**Benchtop programmable coil winding machine**

**Who needs it and why**
- Repair shops and small makers of transformers, relays and motors wind short runs of coils on bobbins.
- Counting by eye gives wrong coils. Both of the operator's hands are busy with the wire, which is guided by hand; automatic wire laying is not wanted.

**What it must do**
- Wind copper wire from 0.05 to 1.6 mm. The thickest pulls about 50 N.
- Take bobbins up to 100 mm across and 60 mm wide, with round bores of 16 to 22 mm, weighing up to 2.5 kg when wound.
- Pull the thickest wire continuously on coils up to 60 mm across, at up to 1,800 rpm.
- Wind fine wire at up to 2,700 rpm. A few minutes to change over is acceptable.
- Run steplessly from below 100 rpm, so that the first turns can be laid slowly.
- Count to a quarter of a turn or finer, also when turns are taken off.
- Store at least eight winding stages of up to 50,000 turns, and stop within half a turn of each preset.
- Start and pause without a hand leaving the wire.

**Where it works**
- Indoors on a workbench, with dust and wire clippings about.
- Fixed to the bench with M6 screws.
- 220 V, 50 Hz, from an earthed socket.
- Earth path to touchable metal at most 0.1 ohm.

**Limits**
- At most 400 x 400 mm on the bench and 250 mm high, without cords.
- At most 15 kg, so that one person can carry it.

**Business**
- 2,000 machines a year.
- Factory cost at most 250 euros.
- Processes and suppliers are open.

---

**What the wire and the bobbin ask for**

- Torque: 50 N on a 30 mm radius is 1.5 N m, continuously, at 1,800 rpm.
- Bending: I take 60 N of pull and a 3 kg bobbin for margin, together 67 N across the arbor.
- Speed: 2,700 rpm with an overhung bobbin makes whirling a load case of its own.

**Decisions**

1. **One overhung spindle.** A tailstock would steady the bobbin, but it has to be opened for every coil and adds a second aligned bearing to the cost. I leave the arbor's end free, so a bobbin slides straight on.

2. **The motor lies behind the head, joined by a belt.** In line, the motor (183 mm over its hubs), the head (149 mm over its caps) and the free arbor (181 mm) come to 513 mm, and the limit is 400. Winding directly on the motor's shaft would fit, but the motor would need 1.5 N m instead of 1.2, so about a quarter more iron and copper, and the cost aim speaks against that. Side by side, the machine is 330 x 357 mm.

3. **Two belt ranges, changed by hand.** The belt is an 8 x 5 V-belt.
   - The outer grooves run on 56 and 37 mm datum diameters, a reduction of 1.51. The inner ones are 48 and 48 mm.
   - The spindle gets 1.2 x 1.51 x 0.95 = 1.7 N m in the low range and about 1.1 N m in the high one.
   - The motor slides 8 mm forward to free the belt and 16 mm back to tension it. Cup square bolts cannot turn in the base's slots, so one spanner from above is enough.
   - A servo drive would cover both ranges without a belt change, but it would take too much of 250 euros.

4. **A permanent-magnet DC motor.** It pulls at low speed, and it brakes itself when a resistor is put across it. An induction motor would need an inverter.
   - With 0.3 T assumed under the poles, the flux is 1.23 mWb. 1,920 conductors x 1.23 mWb x 3.2 A / 2π = 1.2 N m.
   - At 3,030 rpm the armature generates 1,920 x 1.23 mWb x 50.5 = 119 V, under the 160 V that the power board can give.
   - Ferrite arcs in a steel tube need no field winding. A fan behind a baffle draws air along the armature.

5. **An M10 arbor in 42CrMo4.** The worst pull is at the far flange of a 60 mm bobbin on a 16 mm bore, 79 mm beyond the shoulder. 67 N there gives about 60 MPa, both where the rod's flat begins and at the 7.8 mm thread relief, where the clamping nut's pull adds 8 MPa. With a notch factor of 3 for the sharp corners that is about 210 MPa, against some 450 MPa that 42CrMo4, quenched and tempered, bears in rotating bending. With a balanced bobbin strength is therefore easy, and stiffness decides. With 3 kg in the middle of the rod I estimate whirling at 3,800 rpm. An M8 rod, with 0.4 of the stiffness, would bring that down to about 3,000 rpm, the top speed.

6. **Two cones hold the bobbin.** They taper from 23.5 to 14.5 mm, which covers the bores asked for.
   - A knurled nut tightened to 0.8 N m presses with about 0.8 / (0.2 x 0.010) = 400 N.
   - On the smallest bore, with a friction of 0.2, the cones pass 2 x 0.2 x 400 x 8 / sin 17.2° = 4.3 N m. The drive's peak is 3.4 N m, so the grip has to be tested on slippery bobbins.
   - A flat along the rod drives both cones, so braking cannot turn the nut.

7. **Counting on the spindle, not on the motor.** Belt slip then cannot spoil a count. A disc with ten windows gives tenths of a turn, which suit a decimal display. Two light forks, three quarters of a window pitch apart, tell the direction, so turns taken off are subtracted.

8. **Slow down, then brake.** The controller brings the spindle down to 60 rpm before the preset. At one turn a second, a relay delay of some 10 ms costs 0.01 turn. The relay then puts 33 ohms across the armature. With a full bobbin (0.0031 kg m²) and the armature, pulleys and spindle (about 0.0014) in the high range, that alone takes 0.0045 x 6.28 x 33 / (1.2 / 3.2)² = 6.6 rad, or about one turn, so the controller must brake early and inch up to the preset. A friction brake that made every stop would wear and need setting.

9. **Hands on the wire, dust off the keys.** A foot switch starts and pauses. The twelve keys lie under one unbroken film. One digit shows the stage, five the turns and one the tenths.

10. **An iron tray under a hollow aluminium head.** A solid iron slab of 330 x 182 x 23 mm weighs 9.9 kg; with a motor of about 4.7 kg it would use up the 15 kg. A 6 mm deck on ribs weighs well under half of that. The head's 4 mm walls carry both spindle bearings and enclose the electronics.

**How each family is made at 2,000 a year**

- Base: sand cast grey iron. Only the feet and the motor's slots are milled.
- Head housing: A356, gravity die cast round a sand core, because the room inside is wider than the window and the hatch that open it. Both 32 mm bearing seats are bored in line.
- Motor shields: die cast A380. Spigot and bearing seat are turned in one chucking, which keeps the armature central.
- Motor shell: steel tube, bored after its foot is welded on, so that welding cannot distort the bore.
- Spindle and armature shaft: C45, turned, then ground between centres.
- Cones, nut and bearing caps: free-cutting steel, turned from bar.
- Pulleys: grey iron on the spindle. Steel on the motor, where less than 2 mm is left between keyway and small groove.
- Counting disc, sensor bracket and motor foot: laser cut, with no press tools to pay for.
- Front panel: moulded in flame-retardant polycarbonate, as it closes a housing with mains inside.
- Fan, buttons and knob: moulded.

**Bought**

- 6804 bearings for the spindle, which see under 300 N each, and 6203 and 6202 for the motor
- V-belt, keys, commutator, brushes with their holders
- Rectifier, thyristors, transformer, brake resistor, thermal cut-outs
- Digits, switches, light forks, potentiometer, foot switch
- Fuse holder, glands, plugs and fasteners

**Order of assembly**

1. Weld foot to shell, machine and paint; glue in the magnets and magnetise the stator.
2. Press core and commutator on the shaft, wind, varnish and balance; add baffle, fan and bearings.
3. Close the motor with its shields and tie rods; fit the brushes and the motor's pulley.
4. Lift the counting disc on its hub through the head's hatch, pass the spindle through it, and fit bearings and caps.
5. Fit power board, light forks, transformer and side controls in the head.
6. Screw resistor and rectifier to the base, then the head, then the motor; wire them.
7. Plug in the panel's looms and screw the panel on.
8. Fit the spindle's pulley, belt, arbor, cones and nut.
9. Test earth, insulation, speed and count.

**Check against the brief**

None of the changes called for in this text is in the model below yet; all of them hold up its release.

| Target | Verdict |
|---|---|
| 400 x 400 x 250 mm | Met: 330 x 357 x 215 mm, at both ends of the motor's travel |
| 15 kg | Estimated at 11 to 12.5 kg; to be weighed |
| Bobbin 100 x 60 mm, bore 16 to 22 mm | Met for wide bobbins: 71 mm fits on the 16 mm bore, more on larger ones. Missed for narrow ones on large bores: on 22 mm the cones meet before they grip a bobbin under 24 mm wide. A second pair, as long but with thicker tips, must take these, sized for the narrowest bobbin the buyer names |
| 2.5 kg bobbin | Whirling estimated with 3 kg; the unbalance that arbor and spindle bear at 2,700 rpm has to be worked out, then tested |
| 1.5 N m at 1,800 rpm | 1.7 N m at 2,000 rpm calculated for the motor; to be tested. The belt must pull 1.5 / 0.028 = 54 N round the 37 mm pulley, more than an 8 x 5 belt carries continuously on one so small: missed until belt and pulleys grow to sizes that the maker's tables confirm |
| 2,700 rpm | 3,000 rpm calculated; to be tested. Wire of 0.05 mm breaks at about 0.5 N, so the controller must ramp starts and stops for it |
| Below 100 rpm | Controlled down to 60 rpm; to be tested |
| Quarter turn, both ways | 0.1 turn, with direction, by the disc's windows; to be tested |
| Eight stages of 50,000 turns | The display has room for ten of 99,999; firmware to be tested |
| Stop within half a turn | Missed if braked only at the preset; braked early, to be tested. Staying there takes the holding brake called for below |
| Hands free | A foot switch starts and pauses; its cord is drawn short and must be lengthened to reach the floor; to be tested |
| Dust and clippings | Keys sealed by film, bearings shielded; the three buttons' holes and the motor's vents are open, so to be tested. Clippings can reach live brushes through the vents, which need fine gauze; motor heating to be tested with it and with the belt's guard, which stands before the fan's outlet |
| M6 bench screws | Met: four 7 mm countersunk holes |
| 220 V, 50 Hz | Designed for it; to be tested |
| Earth 0.1 ohm | Own earth posts, with toothed washers that bite through paint; arbor and cones are earthed only through the spindle's bearings, whose grease can break the path; a sprung contact must earth the spindle directly; to be tested |
| 250 euros | Not costed; quotes for all pieces must settle it before release. The overhung spindle, hand-changed belt, ferrite motor and laser-cut sheet serve it |

**Weak spots, of which I accept only the second and the last**

- Belt and arbor run open. The machine must be bolted down with the belt away from the operator's hands, but speed knob and power switch sit just below it, so a fixed guard must cover belt and pulleys; 43 mm of the depth are left for it. The bobbin stays open to the hands, so it may turn only while the treadle is held down. Released at 3,000 rpm, a full one still runs on for up to 50 x 6.6 rad, or 53 turns. That is too far for a caught hand, so a spring-applied brake on the spindle must back up the resistor; its stopping time has to be worked out and tested.
- The thickest wire on a full 100 mm coil needs 50 N x 50 mm = 2.5 N m, which the motor gives only for seconds.
- The resistor brake holds nothing at rest, so a springy coil or the wire's pull can turn the spindle back by more than the half turn allowed. The spring-applied brake must hold it too, and needs a release so that turns can still be taken off by hand.
- Changing range means unplugging the machine, taking off the guard and loosening four nuts; it has to be timed against the few minutes allowed.

design.py (build123d, millimetres) builds the pieces and their assembly, and ends with product, the parts list, where each made piece names the folder of its shop programs. Its other words: bodies: what moves as one, the first standing still; joins: how the copies of a body hold; joints: a tree, each at 0 in the pose drawn; after: joints that move first; holds_by: the pair that keeps a setting, or hand, or load; stops: copies that meet at the end of a range; couples: gears, screws, belts and cables; springs: their two ends; cables: drawn only; order: each copy with the way it comes from, and how far; show: about six seconds of the product at work; comes_out: pulls right out; in_place: wound, tied or threaded where it sits; yearly: how many are made in a year; spec: the ratings, loads, sizes and flows of such a product; drives: what moves each axis; tools: tool points with their payload. Part 1 of 4:

FILE: design.py
"""Benchtop programmable coil winder: a counting head and a DC motor on an iron base, joined by a V-belt.

x runs from the keypad back to the motor; the belt lies on -y and the winding arbor on +y.
"""

from math import acos, asin, atan2, cos, degrees, hypot, radians, sin, tan

from build123d import *


# ---------------------------------------------------------------- general
SIDES = (-1, 1)
UP = (Align.CENTER, Align.CENTER, Align.MIN)
DOWN = (Align.CENTER, Align.CENTER, Align.MAX)
PITCH = {3: 0.5, 4: 0.7, 5: 0.8, 6: 1, 10: 1.5}  # ISO metric coarse
CLEAR = {3: 3.4, 4: 4.5, 5: 5.5, 6: 6.6}  # ISO 273 medium
SUNK_HEAD = {3: 6, 4: 8}  # DIN 965, whose head is drawn out to the countersink's rim
SLIP, SEAT, PRESS = 0.03, 0.01, 0.04  # off a shaft under a hub; on it under a bearing (k6); on it in a press fit
LEAD_IN, PCB_T, PCB_R, PCB_HOLE = 0.5, 1.6, 2, 3.2
ROOT_R = 0.8  # where ribs and posts grow from a moulded or die-cast wall
GLUE_LINE = 0.05
SPLIT_WASHER, TOOTH_WASHER = (6.1, 11.8, 1.6), (4.3, 8, 0.5)  # DIN 127 B and DIN 6797 A: bore, outside, height as tightened
CUP_BOLT = (16, 3.5, 4, 20)  # DIN 603 M6: head across and high, square neck, length
GROOVED_PIN = (3, 8, 5.2, 1.8)  # ISO 8746: diameter, length, head across and high
PUSH_FIT = 0.075  # off a moulded socket that grips a shaft
GRIP_HOLE = 12  # toggle, fuse holder and glands
GLAND_PITCH, GLAND_THREAD_L, GLAND_L = 1.5, 8, 22  # cable gland M12 x 1.5, EN 62444

# ---------------------------------------------------------------- the two axes, as (x, z)
SPINDLE = (93, 175)
MOTOR = (231, 102)
SPINDLE_TURN, MOTOR_TURN = 185, 280  # where the keys point, from +x toward +z

# ---------------------------------------------------------------- base
BASE_L, BASE_W, BASE_H, BASE_R, BASE_EDGE, BASE_DRAFT = 330, 182, 23, 7, 1.5, 2
FOOT_L, FOOT_H, FOOT_RAMP = 30, 4.5, 6
BENCH_HOLES, BENCH_HOLE_D, BENCH_SINK_D = (311, 166), 7, 12
DECK_T, RIM_T, RIB_T, PAD_L = 6, 7, 5, 19
RIB_X = (62, 231)
TIE_RIB_T = 11  # the rib that takes the head's rear screws
FRONT_THREAD, REAR_THREAD = (4, 11), (5, 10)  # size and depth under the head's flanges
TAKE_UP, TAKE_UP_X = 27, 4  # slots in which the motor slides 8 forward to free the belt and 16 back to tension it (DIN 2218)

# ---------------------------------------------------------------- head housing
HEAD_W, SIDE_LEAN = 148, 1.2
FLANGE_X, FLANGE_T, FLANGE_DRAFT, FLANGE_EDGE, FLANGE_ROOT = (2, 152), 6.5, 2, 1, 1.5
WASHER_PAD = 10.5  # level pads in the rear flange's draft
FLANGE_Z = BASE_H + FLANGE_T
FRONT_X, FRONT_Z, FRONT_LEAN, FRONT_H = 26.5, 30, 8.4, 182.5
BROW = (FRONT_X + FRONT_H * sin(radians(FRONT_LEAN)), FRONT_Z + FRONT_H * cos(radians(FRONT_LEAN)))
ROOF_RISE, ROOF_L, ROOF_W, BEVEL = 4.5, 58, 128, 36
CREST = (BROW[0] + ROOF_L, BROW[1] + ROOF_L * tan(radians(ROOF_RISE)))
NAPE, NAPE_R, BULGE = (135, 213), 3, (139.5, 158.5)
BACK_X, BACK_LEAN, KNEE_Z = 133.5, 4, 142.5
FRONT_SCREW_X, REAR_SCREW_X, FLANGE_SCREW_Y = 10.5, 146, 59.5
WALL, CORE_R = 4, 2
WINDOW, WINDOW_V = (118, 142), 91  # opening behind the panel
HATCH, HATCH_X = (88, 128), 80  # opening in the floor
BOSS_D, BOSS_Y = 40, 55.5  # bearing bosses
PANEL_BOSS = (12, 14)  # behind the panel's screws
POST_X, POST_D = 115, 9  # posts on the back wall
PANEL_THREAD, POST_THREAD, EARTH_THREAD = (3, 8), (3, 7.5), (4, 10)  # size and depth
GLAND_Y, FUSE_Y, INLET_Z = (46, 6), -38, 43  # mains and motor glands, and fuse
EARTH_Y, EARTH_Z = (54, 38), 61  # earth posts in line with the window: the cord's own, and that of motor and base

# ---------------------------------------------------------------- spindle
BEARING_6804, BEARING_6202, BEARING_6203 = (20, 32, 7), (15, 35, 11), (17, 40, 12)  # ISO 15
WAVE_T = 1  # fitted height of the wave washers, which are drawn as flat rings
CAP_D, CAP_T, CAP_EDGE, CAP_Y, CAP_PCD, CAP_TURN = 50, 5.5, 0.8, 69, 40, 38
CAP_SPIGOT, CAP_RELIEF_D, CAP_BORE = 2, 28, 21
NOSE_D, JOURNAL_D, SPINDLE_D, ABUTMENT = 12, BEARING_6804[0], 24, (22.5, 1.5)  # the abutments clear the bearings' shields
SHOULDER_Y = (-CAP_Y + CAP_SPIGOT + WAVE_T + BEARING_6804[2], CAP_Y - CAP_SPIGOT - BEARING_6804[2])
SPINDLE_Y, SPINDLE_CENTRE, LAND_Y = (-94.5, 100), 3, 76  # pulley and arbor stop on the lands outside the bearings
SPINDLE_SEATS = [(NOSE_D - SLIP, -LAND_Y), (JOURNAL_D - 0.2, SHOULDER_Y[0] - BEARING_6804[2]), (JOURNAL_D + SEAT, SHOULDER_Y[0]),
                 (ABUTMENT[0], SHOULDER_Y[0] + ABUTMENT[1]), (SPINDLE_D - SLIP, SHOULDER_Y[1] - ABUTMENT[1]), (ABUTMENT[0], SHOULDER_Y[1]),
                 (JOURNAL_D + SEAT, SHOULDER_Y[1] + BEARING_6804[2]), (JOURNAL_D - 0.2, LAND_Y),
                 (NOSE_D - SLIP / 2, SPINDLE_Y[1])]  # diameter and end
FLAT_DEPTH, FLAT_L = 1, 10  # under the set screws; the arbor's flat is as deep
SLEEVE_D, SLEEVE_Y, SLEEVE_TAPER, ARBOR_D, ARBOR_END, ARBOR_CENTRE = 20, (LAND_Y, 136), 5, 10, 256, 6.3
SOCKET_DEPTH = 26
RELIEF_D, RELIEF_L, THREAD_Y = 7.8, 3, 175  # the rod is plain under the cones, up to its thread relief
FLAT_START, CONE_SINK_D = 1, 13  # the rod stays round at its shoulder, inside the cone's countersink
CONE_BORE = ARBOR_D + 0.1
ARBOR_SCREW_Y, ARBOR_SCREW_TURN = 87, 75  # its angle counts from the key
CONE_D, CONE_TIP_D, CONE_L, CONE_LAND = 23.5, 14.5, 21, 6.5
NUT_D, NUT_L, NUT_NECK, NUT_BOSS, NUT_RIBS = 23.5, 11, (20, 3), (18, 1), 54
NUT_Y = SLEEVE_Y[1] + 2 * CONE_L
DISC_D, DISC_T, DISC_SLOTS, DISC_TRACK = 56, 1, 10, (20.5, 26.5)
HUB_D, HUB_L, HUB_PCD = 38, 10, 31

# ---------------------------------------------------------------- belt drive: 8 x 5 section, grooves to DIN 2217
BELT_W, BELT_H, GROOVE_ANGLE = 8, 5, 34
GROOVE_DEPTH, DATUM_DEPTH = 8.5, 2.5  # below the belt's back
SPINDLE_PROUD, MOTOR_PROUD = 0.5, 1.5  # of the belt's back, over each pulley's rims
PULLEY_Y, STEP_Y, GROOVE_Y = -LAND_Y, -87, (-81.5, -93)
SPINDLE_STEPS = (52, 60)
MOTOR_STEPS = (50, 39)
SPINDLE_PULLEY_L, MOTOR_PULLEY_L, MOTOR_PULLEY_EDGE = 25, 22.5, 0.8
DISH_D, DISH_DEPTH, RIM_R = 51, 2, 2
KEYS = {12: (4, 2.5, 1.8), 16: (5, 3, 2.3)}  # DIN 6885: width, depth in shaft, depth in hub
KEY_Y, KEY_L = -86, 16
BELT_BACK = (SPINDLE_STEPS[1] / 2 + SPINDLE_PROUD, MOTOR_STEPS[1] / 2 + MOTOR_PROUD)
REDUCTION = (BELT_BACK[0] - DATUM_DEPTH) / (BELT_BACK[1] - DATUM_DEPTH)

# ---------------------------------------------------------------- motor
MOTOR_D, SHELL_Y = 110, (-47, 65)
SHELL_L, MOTOR_Y = SHELL_Y[1] - SHELL_Y[0], sum(SHELL_Y) / 2
SHELL_BORE, SPIGOT_D, SPIGOT_L, SPIGOT_PLAY, SHIELD_WALL = 102, 106, 5, 0.06, 3
BAFFLE_D, BAFFLE_EYE, BAFFLE_T = SHELL_BORE - 0.4, 52, 1
EARS, EAR_W, EAR_D, EAR_NIP = 6, 5, SPIGOT_D - 0.4, 0.05  # the drive shield's spigot squeezes the baffle's ears as it seats
REGISTER_L = SPIGOT_L + BAFFLE_T - EAR_NIP
STAND_W, STAND_L, STAND_T, STAND_TOP, STAND_ANGLE, STAND_R, STAND_HOLES = 120, 116, 3, 50, 80, 3, 100
STAND_H = MOTOR[1] - MOTOR_D / 2 - BASE_H
SADDLE_ARC, NOTCH_ARC, NOTCH_L = 30, 40, 4  # the saddle is rolled to the shell, and cut back clear of the shields
WELD_SLOT, WELD_SLOT_Y = (18, 9), (-32, 0, 32)
DRIVE_L, DRIVE_BAND, DRIVE_FACE_D, DRIVE_HUB = 22.5, 11.5, 107.5, (50, 25)
REAR_L, REAR_HUB, REAR_HOLE_D = 34.5, (45, 46), 11.5
VENT_W, VENT_R, VENT_PITCH, VENT_ROWS = 2.4, 0.8, 5, 4
DIE_DRAFT, DIE_R, SHIELD_RIB = 5, 1.5, (3, 5)  # short walls, corners and ribs of the shields
DRIVE_VENTS, REAR_VENTS = (27.5, 7, 19.5), (25, 10.5, 12.5)  # first radius, half widths of the upright and level webs
TIE_R, TIE_L, TIE_SEAT, TIE_POCKET_D, TIE_GRIP = 47.5, 140, 17, 12.5, 10
TIE_LUG_D, TIE_THREAD = 10, (5, TIE_GRIP + 1.2)
BEARING_SHOULDER = (3, 0.7)  # width and height of the step that the 6203's outer ring bears on
BRUSH_Y, BRUSH_CAP_D, BRUSH_CAP_R, BRUSH_CAP_RIBS = 84, 20.5, (57.5, 67), 28
BRUSH, HOLDER_D, HOLDER_R, HOLDER_THREAD = (10, 6, 22), 16, (36, 64), 16
GUIDE_D, GUIDE_R, CONTACT_T, SHUNT_D, BRUSH_WIRE_R = 13, 19, 0.5, 1.5, 32
SHUNT_COIL_R, SHUNT_TURNS = 1.5, 4
CAP_FLOOR = HOLDER_R[1] + CONTACT_T - BRUSH_CAP_R[0]
HOLDER_SCREW, HOLDER_COLLAR_D, HOLDER_ROUND = (3, 5), 22.5, 1.2
BRUSH_Z = BRUSH_Y - SHELL_Y[1]
SPRING_D, SPRING_WIRE, SPRING_FREE = 5.6, 0.4, 56
MOTOR_EARTH_R, MOTOR_EARTH_Z = 40, 18.5  # post in the brush shield
PROTECTOR, PROTECTOR_AT = (7, 15, 3.8), (-6.5, 26.5)  # thermal switch on the brush shield's end wall
LEAD_Y, LEAD_TURN, LEAD_D, LEAD_SHEATH = 51, 210, 5.5, 10  # the motor's lead
GLAND_SEAT = (18, 0.3)  # diameter and depth of the spot face under the motor's gland
MAGNET_D, MAGNET_BORE, MAGNET_L, MAGNET_ARC, MAGNET_EDGE = SHELL_BORE - 2 * GLUE_LINE, 74, 64, 120, 0.8
STOP_Y, STOP_PLAY = MOTOR_Y + 30, 1  # two pins flank the lower magnet, whose fired edges stray 0.5 each
STOP_ANGLE = MAGNET_ARC / 2 + degrees(asin((GROOVED_PIN[0] / 2 + STOP_PLAY) / (MOTOR_D / 2 - GROOVED_PIN[1])))
INDEX_TURN, INDEX_DEPTH, INDEX_NOTCH = 320, 3.5, (3.2, 3.5)  # a third, in a notch of the spigot, sets the brushes to neutral
HAIRPIN_WIRE, HAIRPIN_L, HAIRPIN_R, HAIRPIN_BITE = 2, 56, 8, 0.2  # springs between the magnets
HAIRPIN_SEAT = (SHELL_BORE - HAIRPIN_WIRE) / 2
HAIRPIN_ANGLE = 90 - MAGNET_ARC / 2 - degrees(asin((HAIRPIN_WIRE / 2 - HAIRPIN_BITE) / HAIRPIN_SEAT))
HAIRPIN_OUT, HAIRPIN_W = HAIRPIN_SEAT * cos(radians(HAIRPIN_ANGLE)), 2 * HAIRPIN_SEAT * sin(radians(HAIRPIN_ANGLE))
CORE_D, CORE_L, CORE_SLOTS, SLOT_R, TOOTH_W, SLOT_MOUTH = 72.5, 54, 16, (17, 33), 4.2, 2.2
COIL_HEAD_L, COIL_HEAD_BORE, SLOT_LINER, SLOT_WIRES, WIRE_D, MOTOR_AMPS = 14, 26, 0.2, 120, 0.6, 3.2
COMM_D, COMM_Y, COMM_L, COMM_BORE, COMM_BARS, RISER = 34, 70, 22, 18, 32, (38, 3)
BAR_ROOT_D, DOVETAIL, MICA_T, UNDERCUT = 29, (2, 12, 16), 0.5, 0.8  # the dovetail as depth, neck and foot
FAN_D, FAN_Y, FAN_L, FAN_T, FAN_BLADES, BLADE_T, BLADE_R, FAN_HUB_D = 84, -43.5, 12, 2.5, 9, 1.4, (20, 40), 25
SHAFT_END_D, SHAFT_D, SHAFT_Y, SHAFT_CENTRE = 16, 20, (PULLEY_Y - MOTOR_PULLEY_L, 107), 3.5
WEDGE, WEDGE_L, WEDGE_R, BAND_T, BAND_L = (6, 1), CORE_L + 4, 1.5, 1, 9  # slot wedges, and the cord band on the leads
CORE_Y = (MOTOR_Y - CORE_L / 2, MOTOR_Y + CORE_L / 2)
COLLAR_D, NECK_D, NECK_L = 22.8, SHAFT_D - 0.6, 2  # fan and core stop on the collar; a neck lies at each end of the core's seat
SEAT_LEAD = (0.3, 15)  # depth and angle of the lead-in of each press seat
SHAFT_SLEEVE_BORE, COLLAR_SLEEVE_BORE, SHAFT_SLEEVE_L = 20, 23, 25
FAN_BORE, FAN_SINK_D = SHAFT_D - PRESS, SHAFT_D + 2 * LEAD_IN
DRIVE_BEARING_Y = SHELL_Y[0] - DRIVE_HUB[1] + SHIELD_WALL
REAR_BEARING_Y = SHELL_Y[1] + REAR_HUB[1] - SHIELD_WALL - WAVE_T - BEARING_6202[2]
SHAFT_SEATS = [(SHAFT_END_D - SLIP, PULLEY_Y), (BEARING_6203[0] + SEAT, DRIVE_BEARING_Y + BEARING_6203[2]),
               (SHAFT_D + PRESS, FAN_Y), (COLLAR_D, CORE_Y[0]), (NECK_D, CORE_Y[0] + NECK_L), (SHAFT_D + PRESS, CORE_Y[1]),
               (NECK_D, COMM_Y), (COMM_BORE + PRESS, REAR_BEARING_Y), (BEARING_6202[0] + SEAT, SHAFT_Y[1])]  # diameter and end
SEAT_LEAD_L = SEAT_LEAD[0] / tan(radians(SEAT_LEAD[1]))
SPRING_L = HOLDER_R[1] - COMM_D / 2 - BRUSH[2]
PLATE_L, PLATE_ARC, PLATE_TURN, PLATE_T = 73, 48, 105, 0.3

# ---------------------------------------------------------------- front panel: u to the operator's right, v up its slope
PANEL_T, PANEL_EDGE = 9, 1
PANEL_FOOT = 1  # its lower edge clears the fillet at the flange's root
PANEL_WALL, PANEL_ROOT, PANEL_SEAT_R, PANEL_POST_D, LOGIC_POST_D = 2.6, 0.65, 0.3, 7, 6
PANEL_RIB_T, PANEL_RIB_R = 1.55, 0.3
PANEL_SCREWS = [(side * u, v) for u, v in ((66, 11), (62, 171)) for side in SIDES]
PANEL_SEAT, PANEL_SINK_D = 6.5, 6.4
OVERLAY, OVERLAY_V, OVERLAY_R, OVERLAY_T, OVERLAY_SINK = (110, 102), 119, 1.5, 0.125, 0.3
DISPLAY_W, DISPLAY_H, DISPLAY_V = 81, 20, 134.5
GROUP_W, COUNT_W, TENTHS_W = 13, 66, 14
FILTER_T, FILTER_LAP = 1.5, 3
COUNT_FILTER_W, TENTHS_FILTER_W, FILTER_H = DISPLAY_W - TENTHS_W + FILTER_LAP, TENTHS_W + FILTER_LAP, DISPLAY_H + 2 * FILTER_LAP
DIGIT, DIGIT_PITCH = (10, 13, 7), 10.6
DIGIT_U = [-34, *(1.5 + k * DIGIT_PITCH for k in range(-2, 3)), 34.5]
KEYPAD, KEYPAD_V = (19, 11.5, 4, 3), 91.5
KEY_PLACES = [(at.position.X, KEYPAD_V + at.position.Y) for at in GridLocations(*KEYPAD)]
KEY_WELL, KEY_SWITCH_H, KEY_PLAY = (13, 8.9, 1), 9.5, 0.2  # the film spans a well, just clear of its switch's stem
BUTTON_D, BUTTON_PROUD, BUTTON_TRAVEL = 6.5, 4, 0.5
BUTTON_COLLAR, BUTTON_PLAY = 1.2, 0.5  # the collar stands clear of the panel, so that no switch is held down
BUTTONS = [(u, 54.5) for u in (-30, 0, 30)]
TACT, PLUNGER_D, PLUNGER_PIN = (12, 12, 3.5), 7, 3.5
LOGIC, LOGIC_V, PILOT = (110, 116), 98, (2.3, 8.5)
LOGIC_POSTS = [(side * u, v) for u, v in ((15, 46), (47, 91.5), (47, 151)) for side in SIDES]
PANEL_INSIDE = PANEL_T - PANEL_WALL
OVERLAY_BED = PANEL_T - OVERLAY_SINK
BED_INSIDE = OVERLAY_BED - PANEL_WALL
LOGIC_TOP = OVERLAY_BED - KEY_PLAY - KEY_SWITCH_H
# The ribs by how deep they reach; they bear on the housing beside its window
PANEL_RIBS = {0: (40, 63.5, 69, 157), LOGIC_TOP + 0.3: (114, 118.5)}
BUTTON_FOOT = LOGIC_TOP + TACT[2] + BUTTON_TRAVEL

# ---------------------------------------------------------------- controls on the side walls, as (x, z)
KNOB_AT, TOGGLE_AT, PEDAL_AT, TRANSFORMER_AT = (60, 111.5), (60, 70.5), (97, 73), (85, 92.5)
KNOB_SKIRT, KNOB_D, KNOB_H, KNOB_GAP, KNOB_FLUTES, KNOB_CAP = (27, 2.5), (25, 23), 15, 1, 7, (16.5, 0.5)
KNOB_FLUTE, POINTER_W = (4.5, 1.3, 2), 0.8  # a flute's radius and depth, and the round at its edges
KNOB_LAND_D, KNOB_SLOPE = 18.4, 28  # its top falls from the land round the cap to the flutes
KNOB_ROOF, KNOB_WALL, KNOB_BOSS, KNOB_GRIP, KNOB_ROOT = KNOB_H - 2.5, 2.3, 4, 4, 0.45
POT_BUSH, POT_SHAFT, POT_LUG_R, POT_LUG_HOLE = 10, 6, 15.5, 3.5
POT_TEETH, POT_KNURL_L, KNURL_BITE = 18, 8.5, 0.2
TOGGLE_PIVOT, TOGGLE_THROW, LEGEND_T, TOGGLE_WASHER_T = 1.5, 18, 0.5, 0.6
PEDAL_HOLE, PEDAL_SCREWS, PEDAL_FLANGE_T, PLUG_END, PLUG_SLEEVE_END = 18, 35, 3, 20, 28.5
TRANSFORMER_HOLES, TRANSFORMER_TURN, TRANSFORMER_FOOT = 56, -6, 1
CORD_D = 6.5
FOOT_SWITCH, TREADLE_T, TREADLE_PIVOT, TREADLE_THROW = (80, 62, 18), 1.2, (9, 12), 6

# ---------------------------------------------------------------- electrics inside the head
MAINS_VOLTS = 220
POWER, POWER_AT, POWER_HOLES = (88, 70), (-12, 86), (70, 62)  # beside the transformer, its middle as (y, z)
SINK, SINK_WEB, SINK_FINS, SINK_FIN_T, SINK_SCREWS, SINK_AT = (32, 15, 41), 6, 6, 1.5, 22, (-10, 20)
TAB_HOLE_Z, TAB_HOLE_D, TAB_T, LEG_ROW = 17, 3.6, 1.3, -2.75  # TO-220 with an insulated tab
THYRISTOR_LEGS = [(-2.54, -3.75), (0, -9.75), (2.54, -3.75)]  # cathode, anode, gate; cranked for 2.5 of creepage
LEG_W, LEG_PAD = 0.8, 2.4  # the legs are drawn as far as the solder on their pads
FIN_PITCH = (SINK[0] - SINK_FIN_T) / (SINK_FINS - 1)
THYRISTOR_X = (-6.5, 6.5)  # their screws come out between the fins
SINK_HOLES = [(side * SINK_SCREWS / 2, SINK_WEB / 2) for side in SIDES]
BRACKET_T, BRACKET_W, BRACKET_REACH, BRACKET_Z = 1.5, 40, 36, (123, 137)
BRACKET_SCREW_Z, BRACKET_SCREWS = 128, 24
SENSOR_BOARD, SENSOR_SCREWS, STANDOFF = (40, 40), 30, (4.2, 6)
FORK_PITCH = 11.3  # three quarters of a slot pitch, so the two forks tell the direction
SENSOR_Z = BRACKET_Z[1] - BRACKET_T + STANDOFF[1]
RESISTOR_AT, RESISTOR_CASE, RESISTOR_HOLE, RESISTOR_FOOT = (85, 22), (13, 27, 14), (9.9, 9.15), 2
CUT_OUT_Y = 5  # its thermal cut-out lies on its front flank, clear of the screw
RECTIFIER_AT, RECTIFIER_W, RECTIFIER_H, RECTIFIER_TABS, TAB_TOP = (53, 25), 28.6, 7.6, (18, 16), 21
BASE_EARTH_AT, LUG_T = (78, -22), 0.8
TAB, TAB_GRIP, RECEPTACLE_L, TOGGLE_TABS = (6.3, 0.8), 7, 10, (20, 25)  # flat tabs to DIN 46244
CARTRIDGE, FUSE_CAP_D, FUSE_CAP_Z = (5.2, 20), 9, (-3, 3, 11)  # fuse to IEC 60127; its cap's thread, seat and top
GLAND_NUT_T = 2.8
CLIP_W, CLIP_T, CLIP_BORE, CLIP_EYE = 14, 1.5, 5, 5
LOOM_WIRE, LOOM_R = 1.4, 1  # the thin wires, and how far they lie from the middle of their loom
TERMINAL, VH, XH, PH = 7.5, 7.92, 2.5, 2  # pitches of the screw terminals and of the JST headers
PLUG_H = {VH: 16.5, XH: 7, PH: 6}  # of a header with its plug
TERMINAL_MOUTH = (5, 3.5)  # where a wire enters: before its pad, and above the board
# Connectors of the boards, each as middle, turn, pitch and ways; no two plugs of a board are alike
POWER_PLUGS = {"mains": ((-22.5, -29), 0, TERMINAL, 2), "motor": ((-6.4, -29), 0, TERMINAL, 2), "brake": ((9.7, -29), 0, TERMINAL, 2),
               "primary": ((-34, 4.5), 180, VH, 2), "rectifier": ((-26, -15), 0, VH, 4), "link": ((27.5, 27.5), 90, XH, 3)}
HEADER_V = sum(PANEL_RIBS[0][1:3]) / 2  # three headers lie along the ribs, with their solder tails midway between two of them
LOGIC_PLUGS = {"secondary": ((-19, HEADER_V), 0, XH, 2), "link": ((0, HEADER_V), 0, XH, 3), "sensor": ((20, 149), 0, XH, 4),
               "pedal": ((19, HEADER_V), 0, PH, 2), "speed": ((19, 86), 90, PH, 3)}
SENSOR_PLUG = ((-15, -10), 270, XH, 4)


# ================================================================ frames
def polar(radius, angle):
    return radius * cos(radians(angle)), radius * sin(radians(angle))


def along(axis, y, turn=0, way=1):
    """On the spindle's or the motor's axis: z along way * y, x turned from +x toward +z."""
    c, s = polar(1, turn)
    return Location(Plane((axis[0], y, axis[1]), x_dir=(c, 0, s), z_dir=(0, way, 0)))


def radial(axis, y, radius, turn):
    """Beside that axis, with z pointing away from it and x along it."""
    c, s = polar(1, turn)
    return Location(Plane((axis[0] + radius * c, y, axis[1] + radius * s), x_dir=(0, 1, 0), z_dir=(c, 0, s)))


def brush_side(radius):
    """On the axes of both brushes, that far from the motor's."""
    return [radial(MOTOR, BRUSH_Y, radius, turn) for turn in (180, 0)]


def half_width(z):
    return HEAD_W / 2 - (z - BASE_H) * tan(radians(SIDE_LEAN))


def back_x(z):
    return BACK_X - (z - FLANGE_Z) * tan(radians(BACK_LEAN))


def on_side(side, x, z):
    """On a side wall of the head: z out of it, y up."""
    c, s = polar(1, SIDE_LEAN)
    return Location(Plane((x, side * half_width(z), z), x_dir=(-side, 0, 0), z_dir=(0, side * c, s)))


def on_back(y, z):
    """On the head's lower back wall: z out of it, y up."""
    c, s = polar(1, BACK_LEAN)
    return Location(Plane((back_x(z), y, z), x_dir=(0, 1, 0), z_dir=(c, 0, s)))


def on_post(y, z):
    """On the posts inside the back wall: z toward the panel, y up."""
    return Location(Plane((POST_X, y, z), x_dir=(0, -1, 0), z_dir=(-1, 0, 0)))


def corners(width, height):
    return [(a * width / 2, b * height / 2) for a in SIDES for b in SIDES]


FLIP = Rot(0, 180, 0)
PANEL = Location(Plane((FRONT_X, 0, FRONT_Z), x_dir=(0, -1, 0), z_dir=(-1, 0, 0))) * Rot(-FRONT_LEAN, 0, 0)
KNOB, TOGGLE, PEDAL = (on_side(-1, *at) for at in (KNOB_AT, TOGGLE_AT, PEDAL_AT))
POT_TAGS = [Rot(0, 0, 30) * Pos(21, y, -WALL - 9) for y in (-6, 0, 6)]
LEVER = TOGGLE * Pos(0, 0, TOGGLE_PIVOT) * Rot(-TOGGLE_THROW, 0, 0)
TRANSFORMER = on_side(1, *TRANSFORMER_AT) * Rot(0, 0, TRANSFORMER_TURN)
GLANDS, FUSE, EARTHS = [on_back(y, INLET_Z) for y in GLAND_Y], on_back(FUSE_Y, INLET_Z), [on_post(y, EARTH_Z) for y in EARTH_Y]
POWER_BOARD = on_post(*POWER_AT)
HEAT_SINK = POWER_BOARD * Pos(*SINK_AT, PCB_T)
TAB_HOLE = Pos(0, 0, TAB_HOLE_Z) * Rot(90, 0, 0)
TAB_HOLES = [Pos(x, 0) * TAB_HOLE for x in THYRISTOR_X]
SENSOR = Pos(SPINDLE[0], 0, SENSOR_Z)
RESISTOR, RECTIFIER, BASE_EARTH = (Pos(*at, BASE_H) for at in (RESISTOR_AT, RECTIFIER_AT, BASE_EARTH_AT))
CUT_OUT = RESISTOR * Pos(-RESISTOR_CASE[0] / 2, CUT_OUT_Y, RESISTOR_CASE[2] / 2) * Rot(0, -90, 180)
TIE_HOLES, EARTH_POST = [Pos(side * TIE_R, 0, -SPIGOT_L) * FLIP for side in SIDES], Pos(0, MOTOR_EARTH_R, MOTOR_EARTH_Z) * FLIP
MOTOR_EARTH = along(MOTOR, SHELL_Y[1]) * EARTH_POST
THERMAL_SWITCH = along(MOTOR, SHELL_Y[1]) * Pos(*PROTECTOR_AT, REAR_L - SHIELD_WALL) * FLIP
SHELL_PINS = ([radial(MOTOR, STOP_Y, MOTOR_D / 2, 270 + side * STOP_ANGLE) for side in SIDES]
              + [radial(MOTOR, SHELL_Y[1] - INDEX_DEPTH, MOTOR_D / 2, INDEX_TURN)])
HAIRPINS = [radial(MOTOR, MOTOR_Y, HAIRPIN_OUT, turn) for turn in (180, 0)]
LEAD_OUT = radial(MOTOR, LEAD_Y, MOTOR_D / 2 - GLAND_SEAT[1], LEAD_TURN)
MAINS_PLUG = Pos(-80, 215, 0) * Rot(0, 0, 240)
FOOT_PEDAL = Pos(275, -198, 0) * Rot(0, 0, -10)
TREADLE = FOOT_PEDAL * Pos(TREADLE_PIVOT[0], 0, TREADLE_PIVOT[1]) * Rot(0, -TREADLE_THROW, 0)
RECEPTACLES = ([RECTIFIER * Pos(*at, TAB_TOP) for at in corners(*RECTIFIER_TABS)]
               + [TOGGLE * Pos(0, side * TOGGLE_TABS[0] / 2, -WALL - TOGGLE_TABS[1]) * FLIP for side in SIDES])
# Clips on the side walls keep the low-voltage looms off the spindle and the mains; each loom runs along x
CLIPS = {name: on_side(side, x, z) * Pos(0, 0, -WALL - CLIP_EYE) * FLIP * Rot(0, 0, turn)
         for name, side, x, z, turn in (("sensor", -1, 66, 141, 0), ("secondary", 1, 54, 100, 180))}
# The looms lie in service loops, so that the panel is plugged and unplugged while it stands clear of the housing
LOOMS = {name: Location(Plane(at, x_dir=way, z_dir=Vector(way).cross(Vector(-way[1], way[0], 0))))
         for name, at, way in (("speed", (85, -46, 126), (-0.3, 1, 0)), ("speed loop", (53, 3, 114), (0.9, 0.3, -1)),
                               ("speed bend", (62, -5, 105), (0.2, -1, -0.1)), ("link", (57, -32, 117), (0.1, 1, 0.5)),
                               ("link loop", (59, 21, 101), (-0.2, -0.6, -1)), ("secondary", (52, 37, 103), (0.3, -0.3, 1)),
                               ("secondary loop", (76, 25, 106), (0.3, -0.4, -1)), ("pedal", (84, -33, 71), (0, 1, 0)),
                               ("pedal loop", (63, 14, 98), (0.4, -0.6, 1)), ("sensor", (76, -32, 159), (0, -1, 0)),
                               ("sensor bend", (58, -54, 146), (0, 1, 0.8)), ("sensor top", (70, -32, 169), (0.1, 1, 0.6)))}
CAPS = [along(SPINDLE, side * CAP_Y, CAP_TURN, side) for side in SIDES]
CAP_SCREWS = [cap * Pos(*polar(CAP_PCD / 2, a)) for cap in CAPS for a in (0, 120, 240)]
FRONT_SCREWS = [Pos(FRONT_SCREW_X, side * FLANGE_SCREW_Y, BASE_H) for side in SIDES]
REAR_SCREWS = [Pos(REAR_SCREW_X, side * FLANGE_SCREW_Y, BASE_H) for side in SIDES]
FOOT_BOLTS = [Pos(MOTOR[0] + x, MOTOR_Y + y, BASE_H) for x, y in corners(STAND_HOLES, STAND_HOLES)]
TAKE_UP_SLOTS = [at * Pos(TAKE_UP_X, 0) for at in FOOT_BOLTS]
POWER_POSTS = [POWER_BOARD * Pos(*at) for at in corners(*POWER_HOLES)]
BRACKET_POSTS = [on_post(side * BRACKET_SCREWS / 2, BRACKET_SCREW_Z) for side in SIDES]
SOCKET_SCREWS = [PEDAL * Pos(side * PEDAL_SCREWS / 2, 0) for side in SIDES]
TRANSFORMER_SCREWS = [TRANSFORMER * Pos(0, side * TRANSFORMER_HOLES / 2) for side in SIDES]
RESISTOR_SCREWS = [RESISTOR * Pos(side * RESISTOR_HOLE[0], side * RESISTOR_HOLE[1]) for side in SIDES]
LUGS = [at * Pos(0, 0, TOOTH_WASHER[2] + k * LUG_T) * Rot(0, 0, turn)
        for at, k, turn in ((EARTHS[0], 0, 270), (EARTHS[1], 0, 285), (EARTHS[1], 1, 235), (BASE_EARTH, 0, 0), (MOTOR_EARTH, 0, 0))]


# ================================================================ shared features
def section(*points):
    """A half section (radius, z) to revolve about z."""
    with BuildSketch(Plane.XZ) as half:
        Polygon(*points, align=None)
    return half.sketch


def stepped(start, *steps, lead=LEAD_IN):
    """The half section of a shaft: each step is (diameter, where it ends); both ends have a lead-in."""
    points, z = [], start
    for d, end in steps:
        points += [(d / 2, z), (d / 2, end)]
        z = end
    first, last = points[0][0], points[-1][0]
    return section((0, start), (first - lead, start), (first, start + lead), *points[1:-1],
                   (last, z - lead), (last - lead, z), (0, z))


def tapped(d, depth):
    """A blind tapped hole down from z = 0: the thread, three pitches of tap drill, and the drill's point."""
    core, floor = (d - PITCH[d]) / 2, depth + 3 * PITCH[d]
    with BuildPart() as hole:
        revolve(section((0, 0), (d / 2, 0), (d / 2, -depth), (core, -depth), (core, -floor), (0, -floor - 0.6 * core)), Axis.Z)
    return hole.part


def centre_hole(mouth):
    """A 60 degree lathe centre, down from z = 0."""
    with BuildPart() as hole:
        Cone(0, mouth / 2, mouth / 2 / tan(radians(30)), align=DOWN)
    return hole.part


def keyseat(d):
    """The DIN 6885 seat in a shaft's pulley end, on its +x side and open at the end."""
    width, depth, _ = KEYS[d]
    with BuildPart() as seat:
        with BuildSketch(Plane.YZ.offset(d / 2 - depth)):
            with Locations((0, KEY_Y - KEY_L / 2)):
                SlotOverall(2 * KEY_L, width, rotation=90)
        extrude(amount=depth)
    return seat.part


def make_ring(bore, outside, height):
    """Washers and sleeves."""
    with BuildPart() as ring:
        Cylinder(outside / 2, height, align=UP)
        Hole(bore / 2)
    return ring.part


def make_inner_ring(bore, outside, width):
    """Of a shielded deep-groove ball bearing, with its raceway."""
    with BuildPart() as ring:
        add(make_ring(bore, bore + 0.32 * (outside - bore), width))
        with Locations((0, 0, width / 2)):
            Torus((bore + outside) / 4, 0.14 * (outside - bore), mode=Mode.SUBTRACT)
    return ring.part


def make_outer_ring(bore, outside, width):
    """With the bearing's shields and its row of balls."""
    # The balls are drawn as one ring
    with BuildPart() as ring:
        add(make_ring(bore + 0.35 * (outside - bore), outside, width))
        with Locations((0, 0, width / 2)):
            Torus((bore + outside) / 4, 0.139 * (outside - bore))
    return ring.part


# ================================================================ frame
def base_casting(stock=0):
    """Sand-cast iron tray on four corner feet; the stock lies under the feet."""
    with BuildPart() as tray:
        with BuildSketch(Plane.XY.offset(BASE_H)):
            with Locations((BASE_L / 2, 0)):
                RectangleRounded(BASE_L, BASE_W, BASE_R)
        extrude(amount=-BASE_H - stock, taper=BASE_DRAFT)
        fillet(tray.edges().group_by(Axis.Z)[-1], BASE_EDGE)
        # Pockets between the rim, the ribs and the screw pads
        with BuildSketch(Plane.XY.offset(BASE_H - DECK_T)) as pockets:
            with Locations((BASE_L / 2, 0)):
                Rectangle(BASE_L - 2 * RIM_T, BASE_W - 2 * RIM_T)
                Rectangle(BASE_L, RIB_T, mode=Mode.SUBTRACT)
                with GridLocations(BASE_L, BASE_W, 2, 2):
                    Rectangle(2 * PAD_L, 2 * PAD_L, mode=Mode.SUBTRACT)
            with Locations(*[(x, 0) for x in RIB_X]):
                Rectangle(RIB_T, BASE_W, mode=Mode.SUBTRACT)
            with Locations((REAR_SCREW_X, 0)):
                Rectangle(TIE_RIB_T, BASE_W, mode=Mode.SUBTRACT)
            with GridLocations(0, BASE_W, 1, 2):
                Rectangle(2 * PAD_L, BASE_W - 2 * FLANGE_SCREW_Y + TIE_RIB_T, mode=Mode.SUBTRACT)
            fillet(pockets.vertices(), 4)
        extrude(amount=DECK_T - BASE_H - stock, taper=-BASE_DRAFT, mode=Mode.SUBTRACT)
        fillet(tray.edges().filter_by_position(Axis.Z, BASE_H - DECK_T - 0.1, BASE_H - DECK_T + 0.1), 3)
        # Arches between the feet
        for plane, span in ((Plane.XZ.shift_origin((BASE_L / 2, 0, 0)), BASE_L), (Plane.YZ, BASE_W)):
            with BuildSketch(plane):
                Trapezoid(span - 2 * FOOT_L, FOOT_H, degrees(atan2(FOOT_H, FOOT_RAMP)), align=(Align.CENTER, Align.MIN))
                Trapezoid(span - 2 * FOOT_L + 2 * FOOT_RAMP, FOOT_H, degrees(atan2(FOOT_H, FOOT_RAMP)), align=(Align.CENTER, Align.MAX))
            extrude(amount=BASE_L + 1, both=True, mode=Mode.SUBTRACT)
    return tray.part


def make_base():
    with BuildPart() as base:
        add(base_casting())
        with Locations((BASE_L / 2, 0, BASE_H)):
            with GridLocations(*BENCH_HOLES, 2, 2):
                CounterSinkHole(BENCH_HOLE_D / 2, BENCH_SINK_D / 2, counter_sink_angle=90)
        # Take-up slots under the motor foot
        with BuildSketch(*TAKE_UP_SLOTS):
            SlotCenterToCenter(TAKE_UP, CLEAR[6])
        extrude(amount=-DECK_T, mode=Mode.SUBTRACT)
        with Locations(*FRONT_SCREWS):
            add(tapped(*FRONT_THREAD), mode=Mode.SUBTRACT)
        with Locations(*REAR_SCREWS):
            add(tapped(*REAR_THREAD), mode=Mode.SUBTRACT)
        # Tapped through for the braking resistor, the earth lug and the rectifier
        with Locations(*RESISTOR_SCREWS):
            Hole(3 / 2)
        with Locations(BASE_EARTH):
            Hole(4 / 2)
        with Locations(RECTIFIER):
            Hole(5 / 2)
    return base.part


def head_form(inset=0):
    """The head's outer form with its flanges or, inset by the wall, the room inside it."""
    (front, rear), sole, draft = FLANGE_X, FLANGE_Z - WALL, tan(radians(FLANGE_DRAFT))
    toe = FRONT_X + (sole - FRONT_Z) * tan(radians(FRONT_LEAN))
    roof = Pos(BROW[0], 0, BROW[1]) * Rot(0, -ROOF_RISE, 0)
    with BuildPart() as form:
        with BuildSketch(Plane.XZ) as profile:
            with BuildLine():
                Polyline(NAPE, BULGE, (back_x(KNEE_Z), KNEE_Z), (back_x(sole), sole), (toe, sole), BROW, CREST)
                TangentArc(CREST, NAPE, tangent=polar(1, ROOF_RISE))
            make_face()
            if inset:
                offset(amount=-inset, kind=Kind.INTERSECTION)
                fillet([v for v in profile.vertices() if abs(v.X - CREST[0]) > 1], 3)
            else:
                fillet([v for v in profile.vertices() if v.X > CREST[0] + 1 and v.Y > FLANGE_Z], NAPE_R)
                Polygon((front, BASE_H), (rear, BASE_H), (rear - FLANGE_T * draft, FLANGE_Z - (rear - BACK_X) * draft),
                        (BACK_X, FLANGE_Z), (front + FLANGE_T * draft, FLANGE_Z), align=None)
                ends = profile.vertices().sort_by(Axis.X)
                fillet([ends[1], ends[-2]], FLANGE_EDGE)
                for x, radius in ((FRONT_X, FLANGE_ROOT), (BACK_X, CORE_R)):
                    fillet(profile.vertices().sort_by_distance((x, FLANGE_Z, 0))[0], radius)
        extrude(amount=HEAD_W, both=True)
        if not inset:
            with Locations(*[at * Pos(WASHER_PAD / 2, 0) for at in REAR_SCREWS]):
                Box(2 * WASHER_PAD, WASHER_PAD, FLANGE_T, align=(Align.MAX, Align.CENTER, Align.MIN))
        for side in SIDES:
            split(bisect_by=Plane(on_side(side, 0, BASE_H)).offset(-inset), keep=Keep.BOTTOM)
            split(bisect_by=Plane(roof * Pos(0, side * ROOF_W / 2) * Rot(-side * BEVEL, 0, 0)).offset(-inset), keep=Keep.BOTTOM)
            if inset:
                fillet(form.edges().sort_by_distance((roof * Pos(ROOF_L / 2, side * HEAD_W / 2, -2 * WALL)).position)[0], 2 * CORE_R)
        if inset:
            fillet([edge for edge in form.edges() if abs(edge.center().Y) > 1], CORE_R)
    return form.part


def head_room():
    """The hollow of the head, with its window and hatch, less the bosses and posts."""
    with BuildPart() as room:
        add(head_form(WALL))
        # Each bearing sits in a hub with a lobe for each screw, on a pad that keeps the wall whole under the cap
        with Locations(*[cap * Pos(0, 0, -WALL) for cap in CAPS]):
            Cone(CAP_D / 2 + CORE_R, CAP_D / 2 + CORE_R + 2 * WALL, WALL, align=UP, mode=Mode.SUBTRACT)
        with BuildSketch(*CAPS) as hub:
            Circle(BOSS_D / 2)
            with PolarLocations(CAP_PCD / 2, 3):
                Circle(POST_D / 2)
            fillet([v for v in hub.vertices() if hypot(v.X, v.Y) < BOSS_D / 2 + 0.1], CORE_R)
        extrude(amount=BOSS_Y - CAP_Y, mode=Mode.SUBTRACT)
        fillet(room.edges(Select.NEW), CORE_R)
        with Locations(*[PANEL * Pos(*at) for at in PANEL_SCREWS]):
            Cylinder(PANEL_BOSS[0] / 2, PANEL_BOSS[1], align=DOWN, mode=Mode.SUBTRACT)
        with Locations(*POWER_POSTS, *BRACKET_POSTS, *EARTHS):
            Cone(POST_D / 2 + 1, POST_D / 2, BACK_X - POST_X, align=DOWN, mode=Mode.SUBTRACT)
        fillet(room.edges(Select.NEW), CORE_R)
        with BuildSketch(PANEL * Pos(0, WINDOW_V, 1)):
            RectangleRounded(*WINDOW, 6)
        extrude(amount=-WALL - 2)
        with BuildSketch(Pos(HATCH_X, 0, BASE_H)):
            RectangleRounded(*HATCH, 6)
        extrude(amount=FLANGE_T + 1)
    return room.part


def make_head_housing():
    """Aluminium, gravity die cast round a sand core that prints through the hatch."""
    with BuildPart() as housing:
        add(head_form())
        add(head_room(), mode=Mode.SUBTRACT)
        # Seats for two 6804 bearings, 32 H7, bored in line and spot-faced for the caps
        with Locations(*CAPS):
            Cylinder(BEARING_6804[1] / 2, CAP_Y, align=DOWN, mode=Mode.SUBTRACT)
            Cylinder(CAP_D / 2 + 0.25, CAP_T, align=UP, mode=Mode.SUBTRACT)
        with Locations(*CAP_SCREWS):
            Hole(4 / 2, CAP_Y - BOSS_Y)
        with Locations(*[at * Pos(0, 0, FLANGE_T) for at in FRONT_SCREWS]):
            CounterSinkHole(CLEAR[4] / 2, SUNK_HEAD[4] / 2, FLANGE_T, 90)
        with Locations(*REAR_SCREWS):
            Hole(CLEAR[5] / 2, FLANGE_T)
        with Locations(*[PANEL * Pos(*at) for at in PANEL_SCREWS]):
            add(tapped(*PANEL_THREAD), mode=Mode.SUBTRACT)
        with Locations(*POWER_POSTS, *BRACKET_POSTS):
            add(tapped(*POST_THREAD), mode=Mode.SUBTRACT)
        with Locations(*EARTHS):
            add(tapped(*EARTH_THREAD), mode=Mode.SUBTRACT)
        # Wall holes; the glands' are tapped M12 x 1.5 and the socket screws' M3
        for places, d in (([KNOB], POT_BUSH + 0.2), ([KNOB * Pos(0, POT_LUG_R)], POT_LUG_HOLE), ([TOGGLE, FUSE], GRIP_HOLE + 0.2),
                          ([PEDAL], PEDAL_HOLE), (SOCKET_SCREWS, 3), (GLANDS, GRIP_HOLE)):
            with Locations(*places):
                Hole(d / 2, WALL + 1)
        with Locations(*TRANSFORMER_SCREWS):
            CounterSinkHole(CLEAR[3] / 2, SUNK_HEAD[3] / 2, WALL + 1, 90)
    return housing.part

# ================================================================ spindle; z of the shafts is the machine's y
def make_bearing_cap():
    """Its spigot bears on the outer ring only."""
    spigot, relief, bore = BEARING_6804[1] / 2 - 0.05, CAP_RELIEF_D / 2, CAP_BORE / 2
    with BuildPart() as cap:
        revolve(section((bore, 0), (relief, 0), (relief, -CAP_SPIGOT), (spigot - 0.4, -CAP_SPIGOT), (spigot, 0.4 - CAP_SPIGOT),
                        (spigot, 0), (CAP_D / 2, 0), (CAP_D / 2, CAP_T), (bore, CAP_T)), Axis.Z)
        fillet(cap.edges().group_by(Axis.Z)[-1].sort_by(SortBy.LENGTH)[-1], CAP_EDGE)
        with Locations((0, 0, CAP_T)):
            with PolarLocations(CAP_PCD / 2, 3):
                CounterSinkHole(CLEAR[4] / 2, SUNK_HEAD[4] / 2, counter_sink_angle=90)
    return cap.part


def make_spindle():
    """Pulley end, two ground 6804 seats, the body that carries the disc, and the nose for the arbor."""
    with BuildPart() as spindle:
        revolve(stepped(SPINDLE_Y[0], *SPINDLE_SEATS), Axis.Z)
        add(keyseat(NOSE_D), mode=Mode.SUBTRACT)
        with Locations(Pos(0, 0, SPINDLE_Y[0]) * FLIP, Pos(0, 0, SPINDLE_Y[1])):
            add(centre_hole(SPINDLE_CENTRE), mode=Mode.SUBTRACT)
        with Locations(Pos(SPINDLE_D / 2, 0, (DISC_T + HUB_L) / 2), Rot(0, 0, -ARBOR_SCREW_TURN) * Pos(NOSE_D / 2, 0, ARBOR_SCREW_Y)):
            Box(2 * FLAT_DEPTH, SPINDLE_D, FLAT_L, mode=Mode.SUBTRACT)
    return spindle.part


def make_arbor():
    """A sleeve that sits on the spindle nose (12 H7), and the M10 rod that takes the bobbin."""
    (start, shoulder), sleeve, rod, bore = SLEEVE_Y, SLEEVE_D / 2, ARBOR_D / 2, NOSE_D / 2
    floor, relief = start + SOCKET_DEPTH, THREAD_Y - RELIEF_L
    with BuildPart() as arbor:
        revolve(section((0, floor + 0.6 * bore), (bore, floor), (bore, start), (sleeve - 0.5, start), (sleeve, start + 0.5),
                        (sleeve, shoulder - SLEEVE_TAPER), (sleeve - 1, shoulder), (rod, shoulder), (rod, relief), (RELIEF_D / 2, relief),
                        (RELIEF_D / 2, THREAD_Y), (rod, THREAD_Y), (rod, ARBOR_END - 1), (rod - 1, ARBOR_END), (0, ARBOR_END)), Axis.Z)
        # A flat along the rod drives both cones, so that braking can't turn the nut
        with Locations((rod, 0, shoulder + FLAT_START)):
            Box(2 * FLAT_DEPTH, ARBOR_D, ARBOR_END - shoulder, align=UP, mode=Mode.SUBTRACT)
        with Locations((0, 0, ARBOR_END)):
            add(centre_hole(ARBOR_CENTRE), mode=Mode.SUBTRACT)
        with Locations(Pos(0, 0, ARBOR_SCREW_Y) * Rot(0, 90, 0)):
            Cylinder(5 / 2, sleeve, align=UP, mode=Mode.SUBTRACT)
    return arbor.part


def cone_bore():
    """Round, with a flat for the arbor's."""
    with BuildSketch() as bore:
        Circle(CONE_BORE / 2)
        with Locations((CONE_BORE / 2, 0)):
            Rectangle(2 * FLAT_DEPTH, CONE_BORE, mode=Mode.SUBTRACT)
    return bore.sketch


def make_cone():
    """Two of them centre a bobbin with a bore of 15 to 23; it may be up to 68 wide on the smallest bore, 94 on the largest."""
    with BuildPart() as cone:
        revolve(section((0, 0), (CONE_D / 2, 0), (CONE_D / 2, CONE_LAND), (CONE_TIP_D / 2, CONE_L), (0, CONE_L)), Axis.Z)
        rims = cone.edges().filter_by(GeomType.CIRCLE).sort_by(Axis.Z)
        chamfer([rims[0], rims[-1]], 0.4)
        extrude(cone_bore(), amount=CONE_L, mode=Mode.SUBTRACT)
        Cone(CONE_SINK_D / 2, 0, CONE_SINK_D / 2, align=UP, mode=Mode.SUBTRACT)
    return cone.part


def make_clamp_nut():
    """M10 thumb nut with a straight knurl."""
    rim, top = NUT_D / 2, NUT_L - NUT_BOSS[1]
    with BuildPart() as nut:
        revolve(section((0, 0), (NUT_NECK[0] / 2, 0), (NUT_NECK[0] / 2, NUT_NECK[1]), (rim, NUT_NECK[1]), (rim, top - 0.8),
                        (rim - 0.8, top), (NUT_BOSS[0] / 2, top), (NUT_BOSS[0] / 2, NUT_L), (0, NUT_L)), Axis.Z)
        with BuildSketch():
            with PolarLocations(rim, NUT_RIBS):
                RegularPolygon(0.35, 4)
        extrude(amount=NUT_L, mode=Mode.SUBTRACT)
        Hole(ARBOR_D / 2)
    return nut.part


def make_disc_hub():
    with BuildPart() as hub:
        Cylinder(HUB_D / 2, HUB_L, align=UP)
        chamfer(hub.edges().filter_by(GeomType.CIRCLE), 0.5)
        Hole(SPINDLE_D / 2)
        with PolarLocations(HUB_PCD / 2, 3, 60):
            Hole(3 / 2)
        with Locations(Pos(0, 0, HUB_L / 2) * Rot(0, 90, 0)):
            Cylinder(4 / 2, HUB_D, align=UP, mode=Mode.SUBTRACT)
    return hub.part


def make_counting_disc():
    """Ten windows as wide as the bars between them: one pulse for each tenth of a turn."""
    half = 90 / DISC_SLOTS
    with BuildPart() as disc:
        with BuildSketch():
            Circle(DISC_D / 2)
            Circle(SPINDLE_D / 2 + 0.15, mode=Mode.SUBTRACT)
            with PolarLocations(HUB_PCD / 2, 3, 60):
                Circle(CLEAR[3] / 2, mode=Mode.SUBTRACT)
            with PolarLocations(0, DISC_SLOTS):
                Polygon(polar(DISC_TRACK[0], -half), polar(DISC_TRACK[1], -half), polar(DISC_TRACK[1], half),
                        polar(DISC_TRACK[0], half), align=None, mode=Mode.SUBTRACT)
        extrude(amount=DISC_T)
    return disc.part


# ================================================================ belt drive
def belt_half_width(depth):
    """Half the width of the belt, and of its groove, at a depth below the belt's back."""
    return BELT_W / 2 - depth * tan(radians(GROOVE_ANGLE / 2))


def pulley_body(steps, proud, length, bore, edge):
    """Two grooved steps, a keyed H7 bore, and an M4 set screw in the floor of the inner groove."""
    width, _, depth = KEYS[bore]
    mouth, floor = belt_half_width(proud), belt_half_width(GROOVE_DEPTH)
    with BuildPart() as pulley:
        Cylinder(steps[0] / 2, PULLEY_Y - STEP_Y, align=UP)
        with Locations((0, 0, length)):
            Cylinder(steps[1] / 2, length - PULLEY_Y + STEP_Y, align=DOWN)
        fillet(pulley.edges().sort_by(Axis.Z)[-1], edge)
        chamfer(pulley.edges().sort_by(Axis.Z)[0], 0.5)
        for d, y in zip(steps, GROOVE_Y):
            rim, root, z = d / 2, d / 2 + proud - GROOVE_DEPTH, PULLEY_Y - y
            revolve(section((rim, z - mouth), (rim, z + mouth), (root, z + floor), (root, z - floor)), Axis.Z, mode=Mode.SUBTRACT)
        with BuildSketch():
            Circle(bore / 2)
            Rectangle(bore / 2 + depth, width, align=(Align.MIN, Align.CENTER))
        extrude(amount=length, mode=Mode.SUBTRACT)
        with Locations(Pos(0, 0, PULLEY_Y - GROOVE_Y[0]) * Rot(0, 90, 0)):
            Cylinder(4 / 2, steps[0], align=UP, mode=Mode.SUBTRACT)
    return pulley.part


def make_spindle_pulley():
    with BuildPart() as pulley:
        add(pulley_body(SPINDLE_STEPS, SPINDLE_PROUD, SPINDLE_PULLEY_L, NOSE_D, RIM_R))
        with Locations((0, 0, SPINDLE_PULLEY_L)):
            Cone(DISH_D / 2 - DISH_DEPTH, DISH_D / 2, DISH_DEPTH, align=DOWN, mode=Mode.SUBTRACT)
        fillet([e for e in pulley.edges(Select.LAST).filter_by(GeomType.CIRCLE) if e.radius > NOSE_D], RIM_R)
    return pulley.part


def make_motor_pulley():
    with BuildPart() as pulley:
        add(pulley_body(MOTOR_STEPS, MOTOR_PROUD, MOTOR_PULLEY_L, SHAFT_END_D, MOTOR_PULLEY_EDGE))
    return pulley.part


def make_v_belt():
    """Round the spindle pulley at the origin and the motor pulley on +x."""
    large, small = BELT_BACK
    centres = hypot(MOTOR[0] - SPINDLE[0], MOTOR[1] - SPINDLE[1])
    leave = degrees(acos((large - small) / centres))
    (a, b), (c, d) = polar(large, leave), polar(small, leave)
    with BuildPart() as belt:
        with BuildLine() as back:
            ThreePointArc((a, b), (-large, 0), (a, -b))
            Line((a, -b), (centres + c, -d))
            ThreePointArc((centres + c, -d), (centres + small, 0), (centres + c, d))
            Line((centres + c, d), (a, b))
        with BuildSketch(Plane.XZ.rotated((0, 0, leave))):
            Polygon((large, -BELT_W / 2), (large, BELT_W / 2), (large - BELT_H, belt_half_width(BELT_H)),
                    (large - BELT_H, -belt_half_width(BELT_H)), align=None)
        sweep(path=back.wire())
    return belt.part


def make_key(d):
    """DIN 6885 A, for a shaft of that diameter."""
    with BuildPart() as key:
        with BuildSketch():
            SlotOverall(KEY_L, KEYS[d][0])
        extrude(amount=KEYS[d][0])
    return key.part
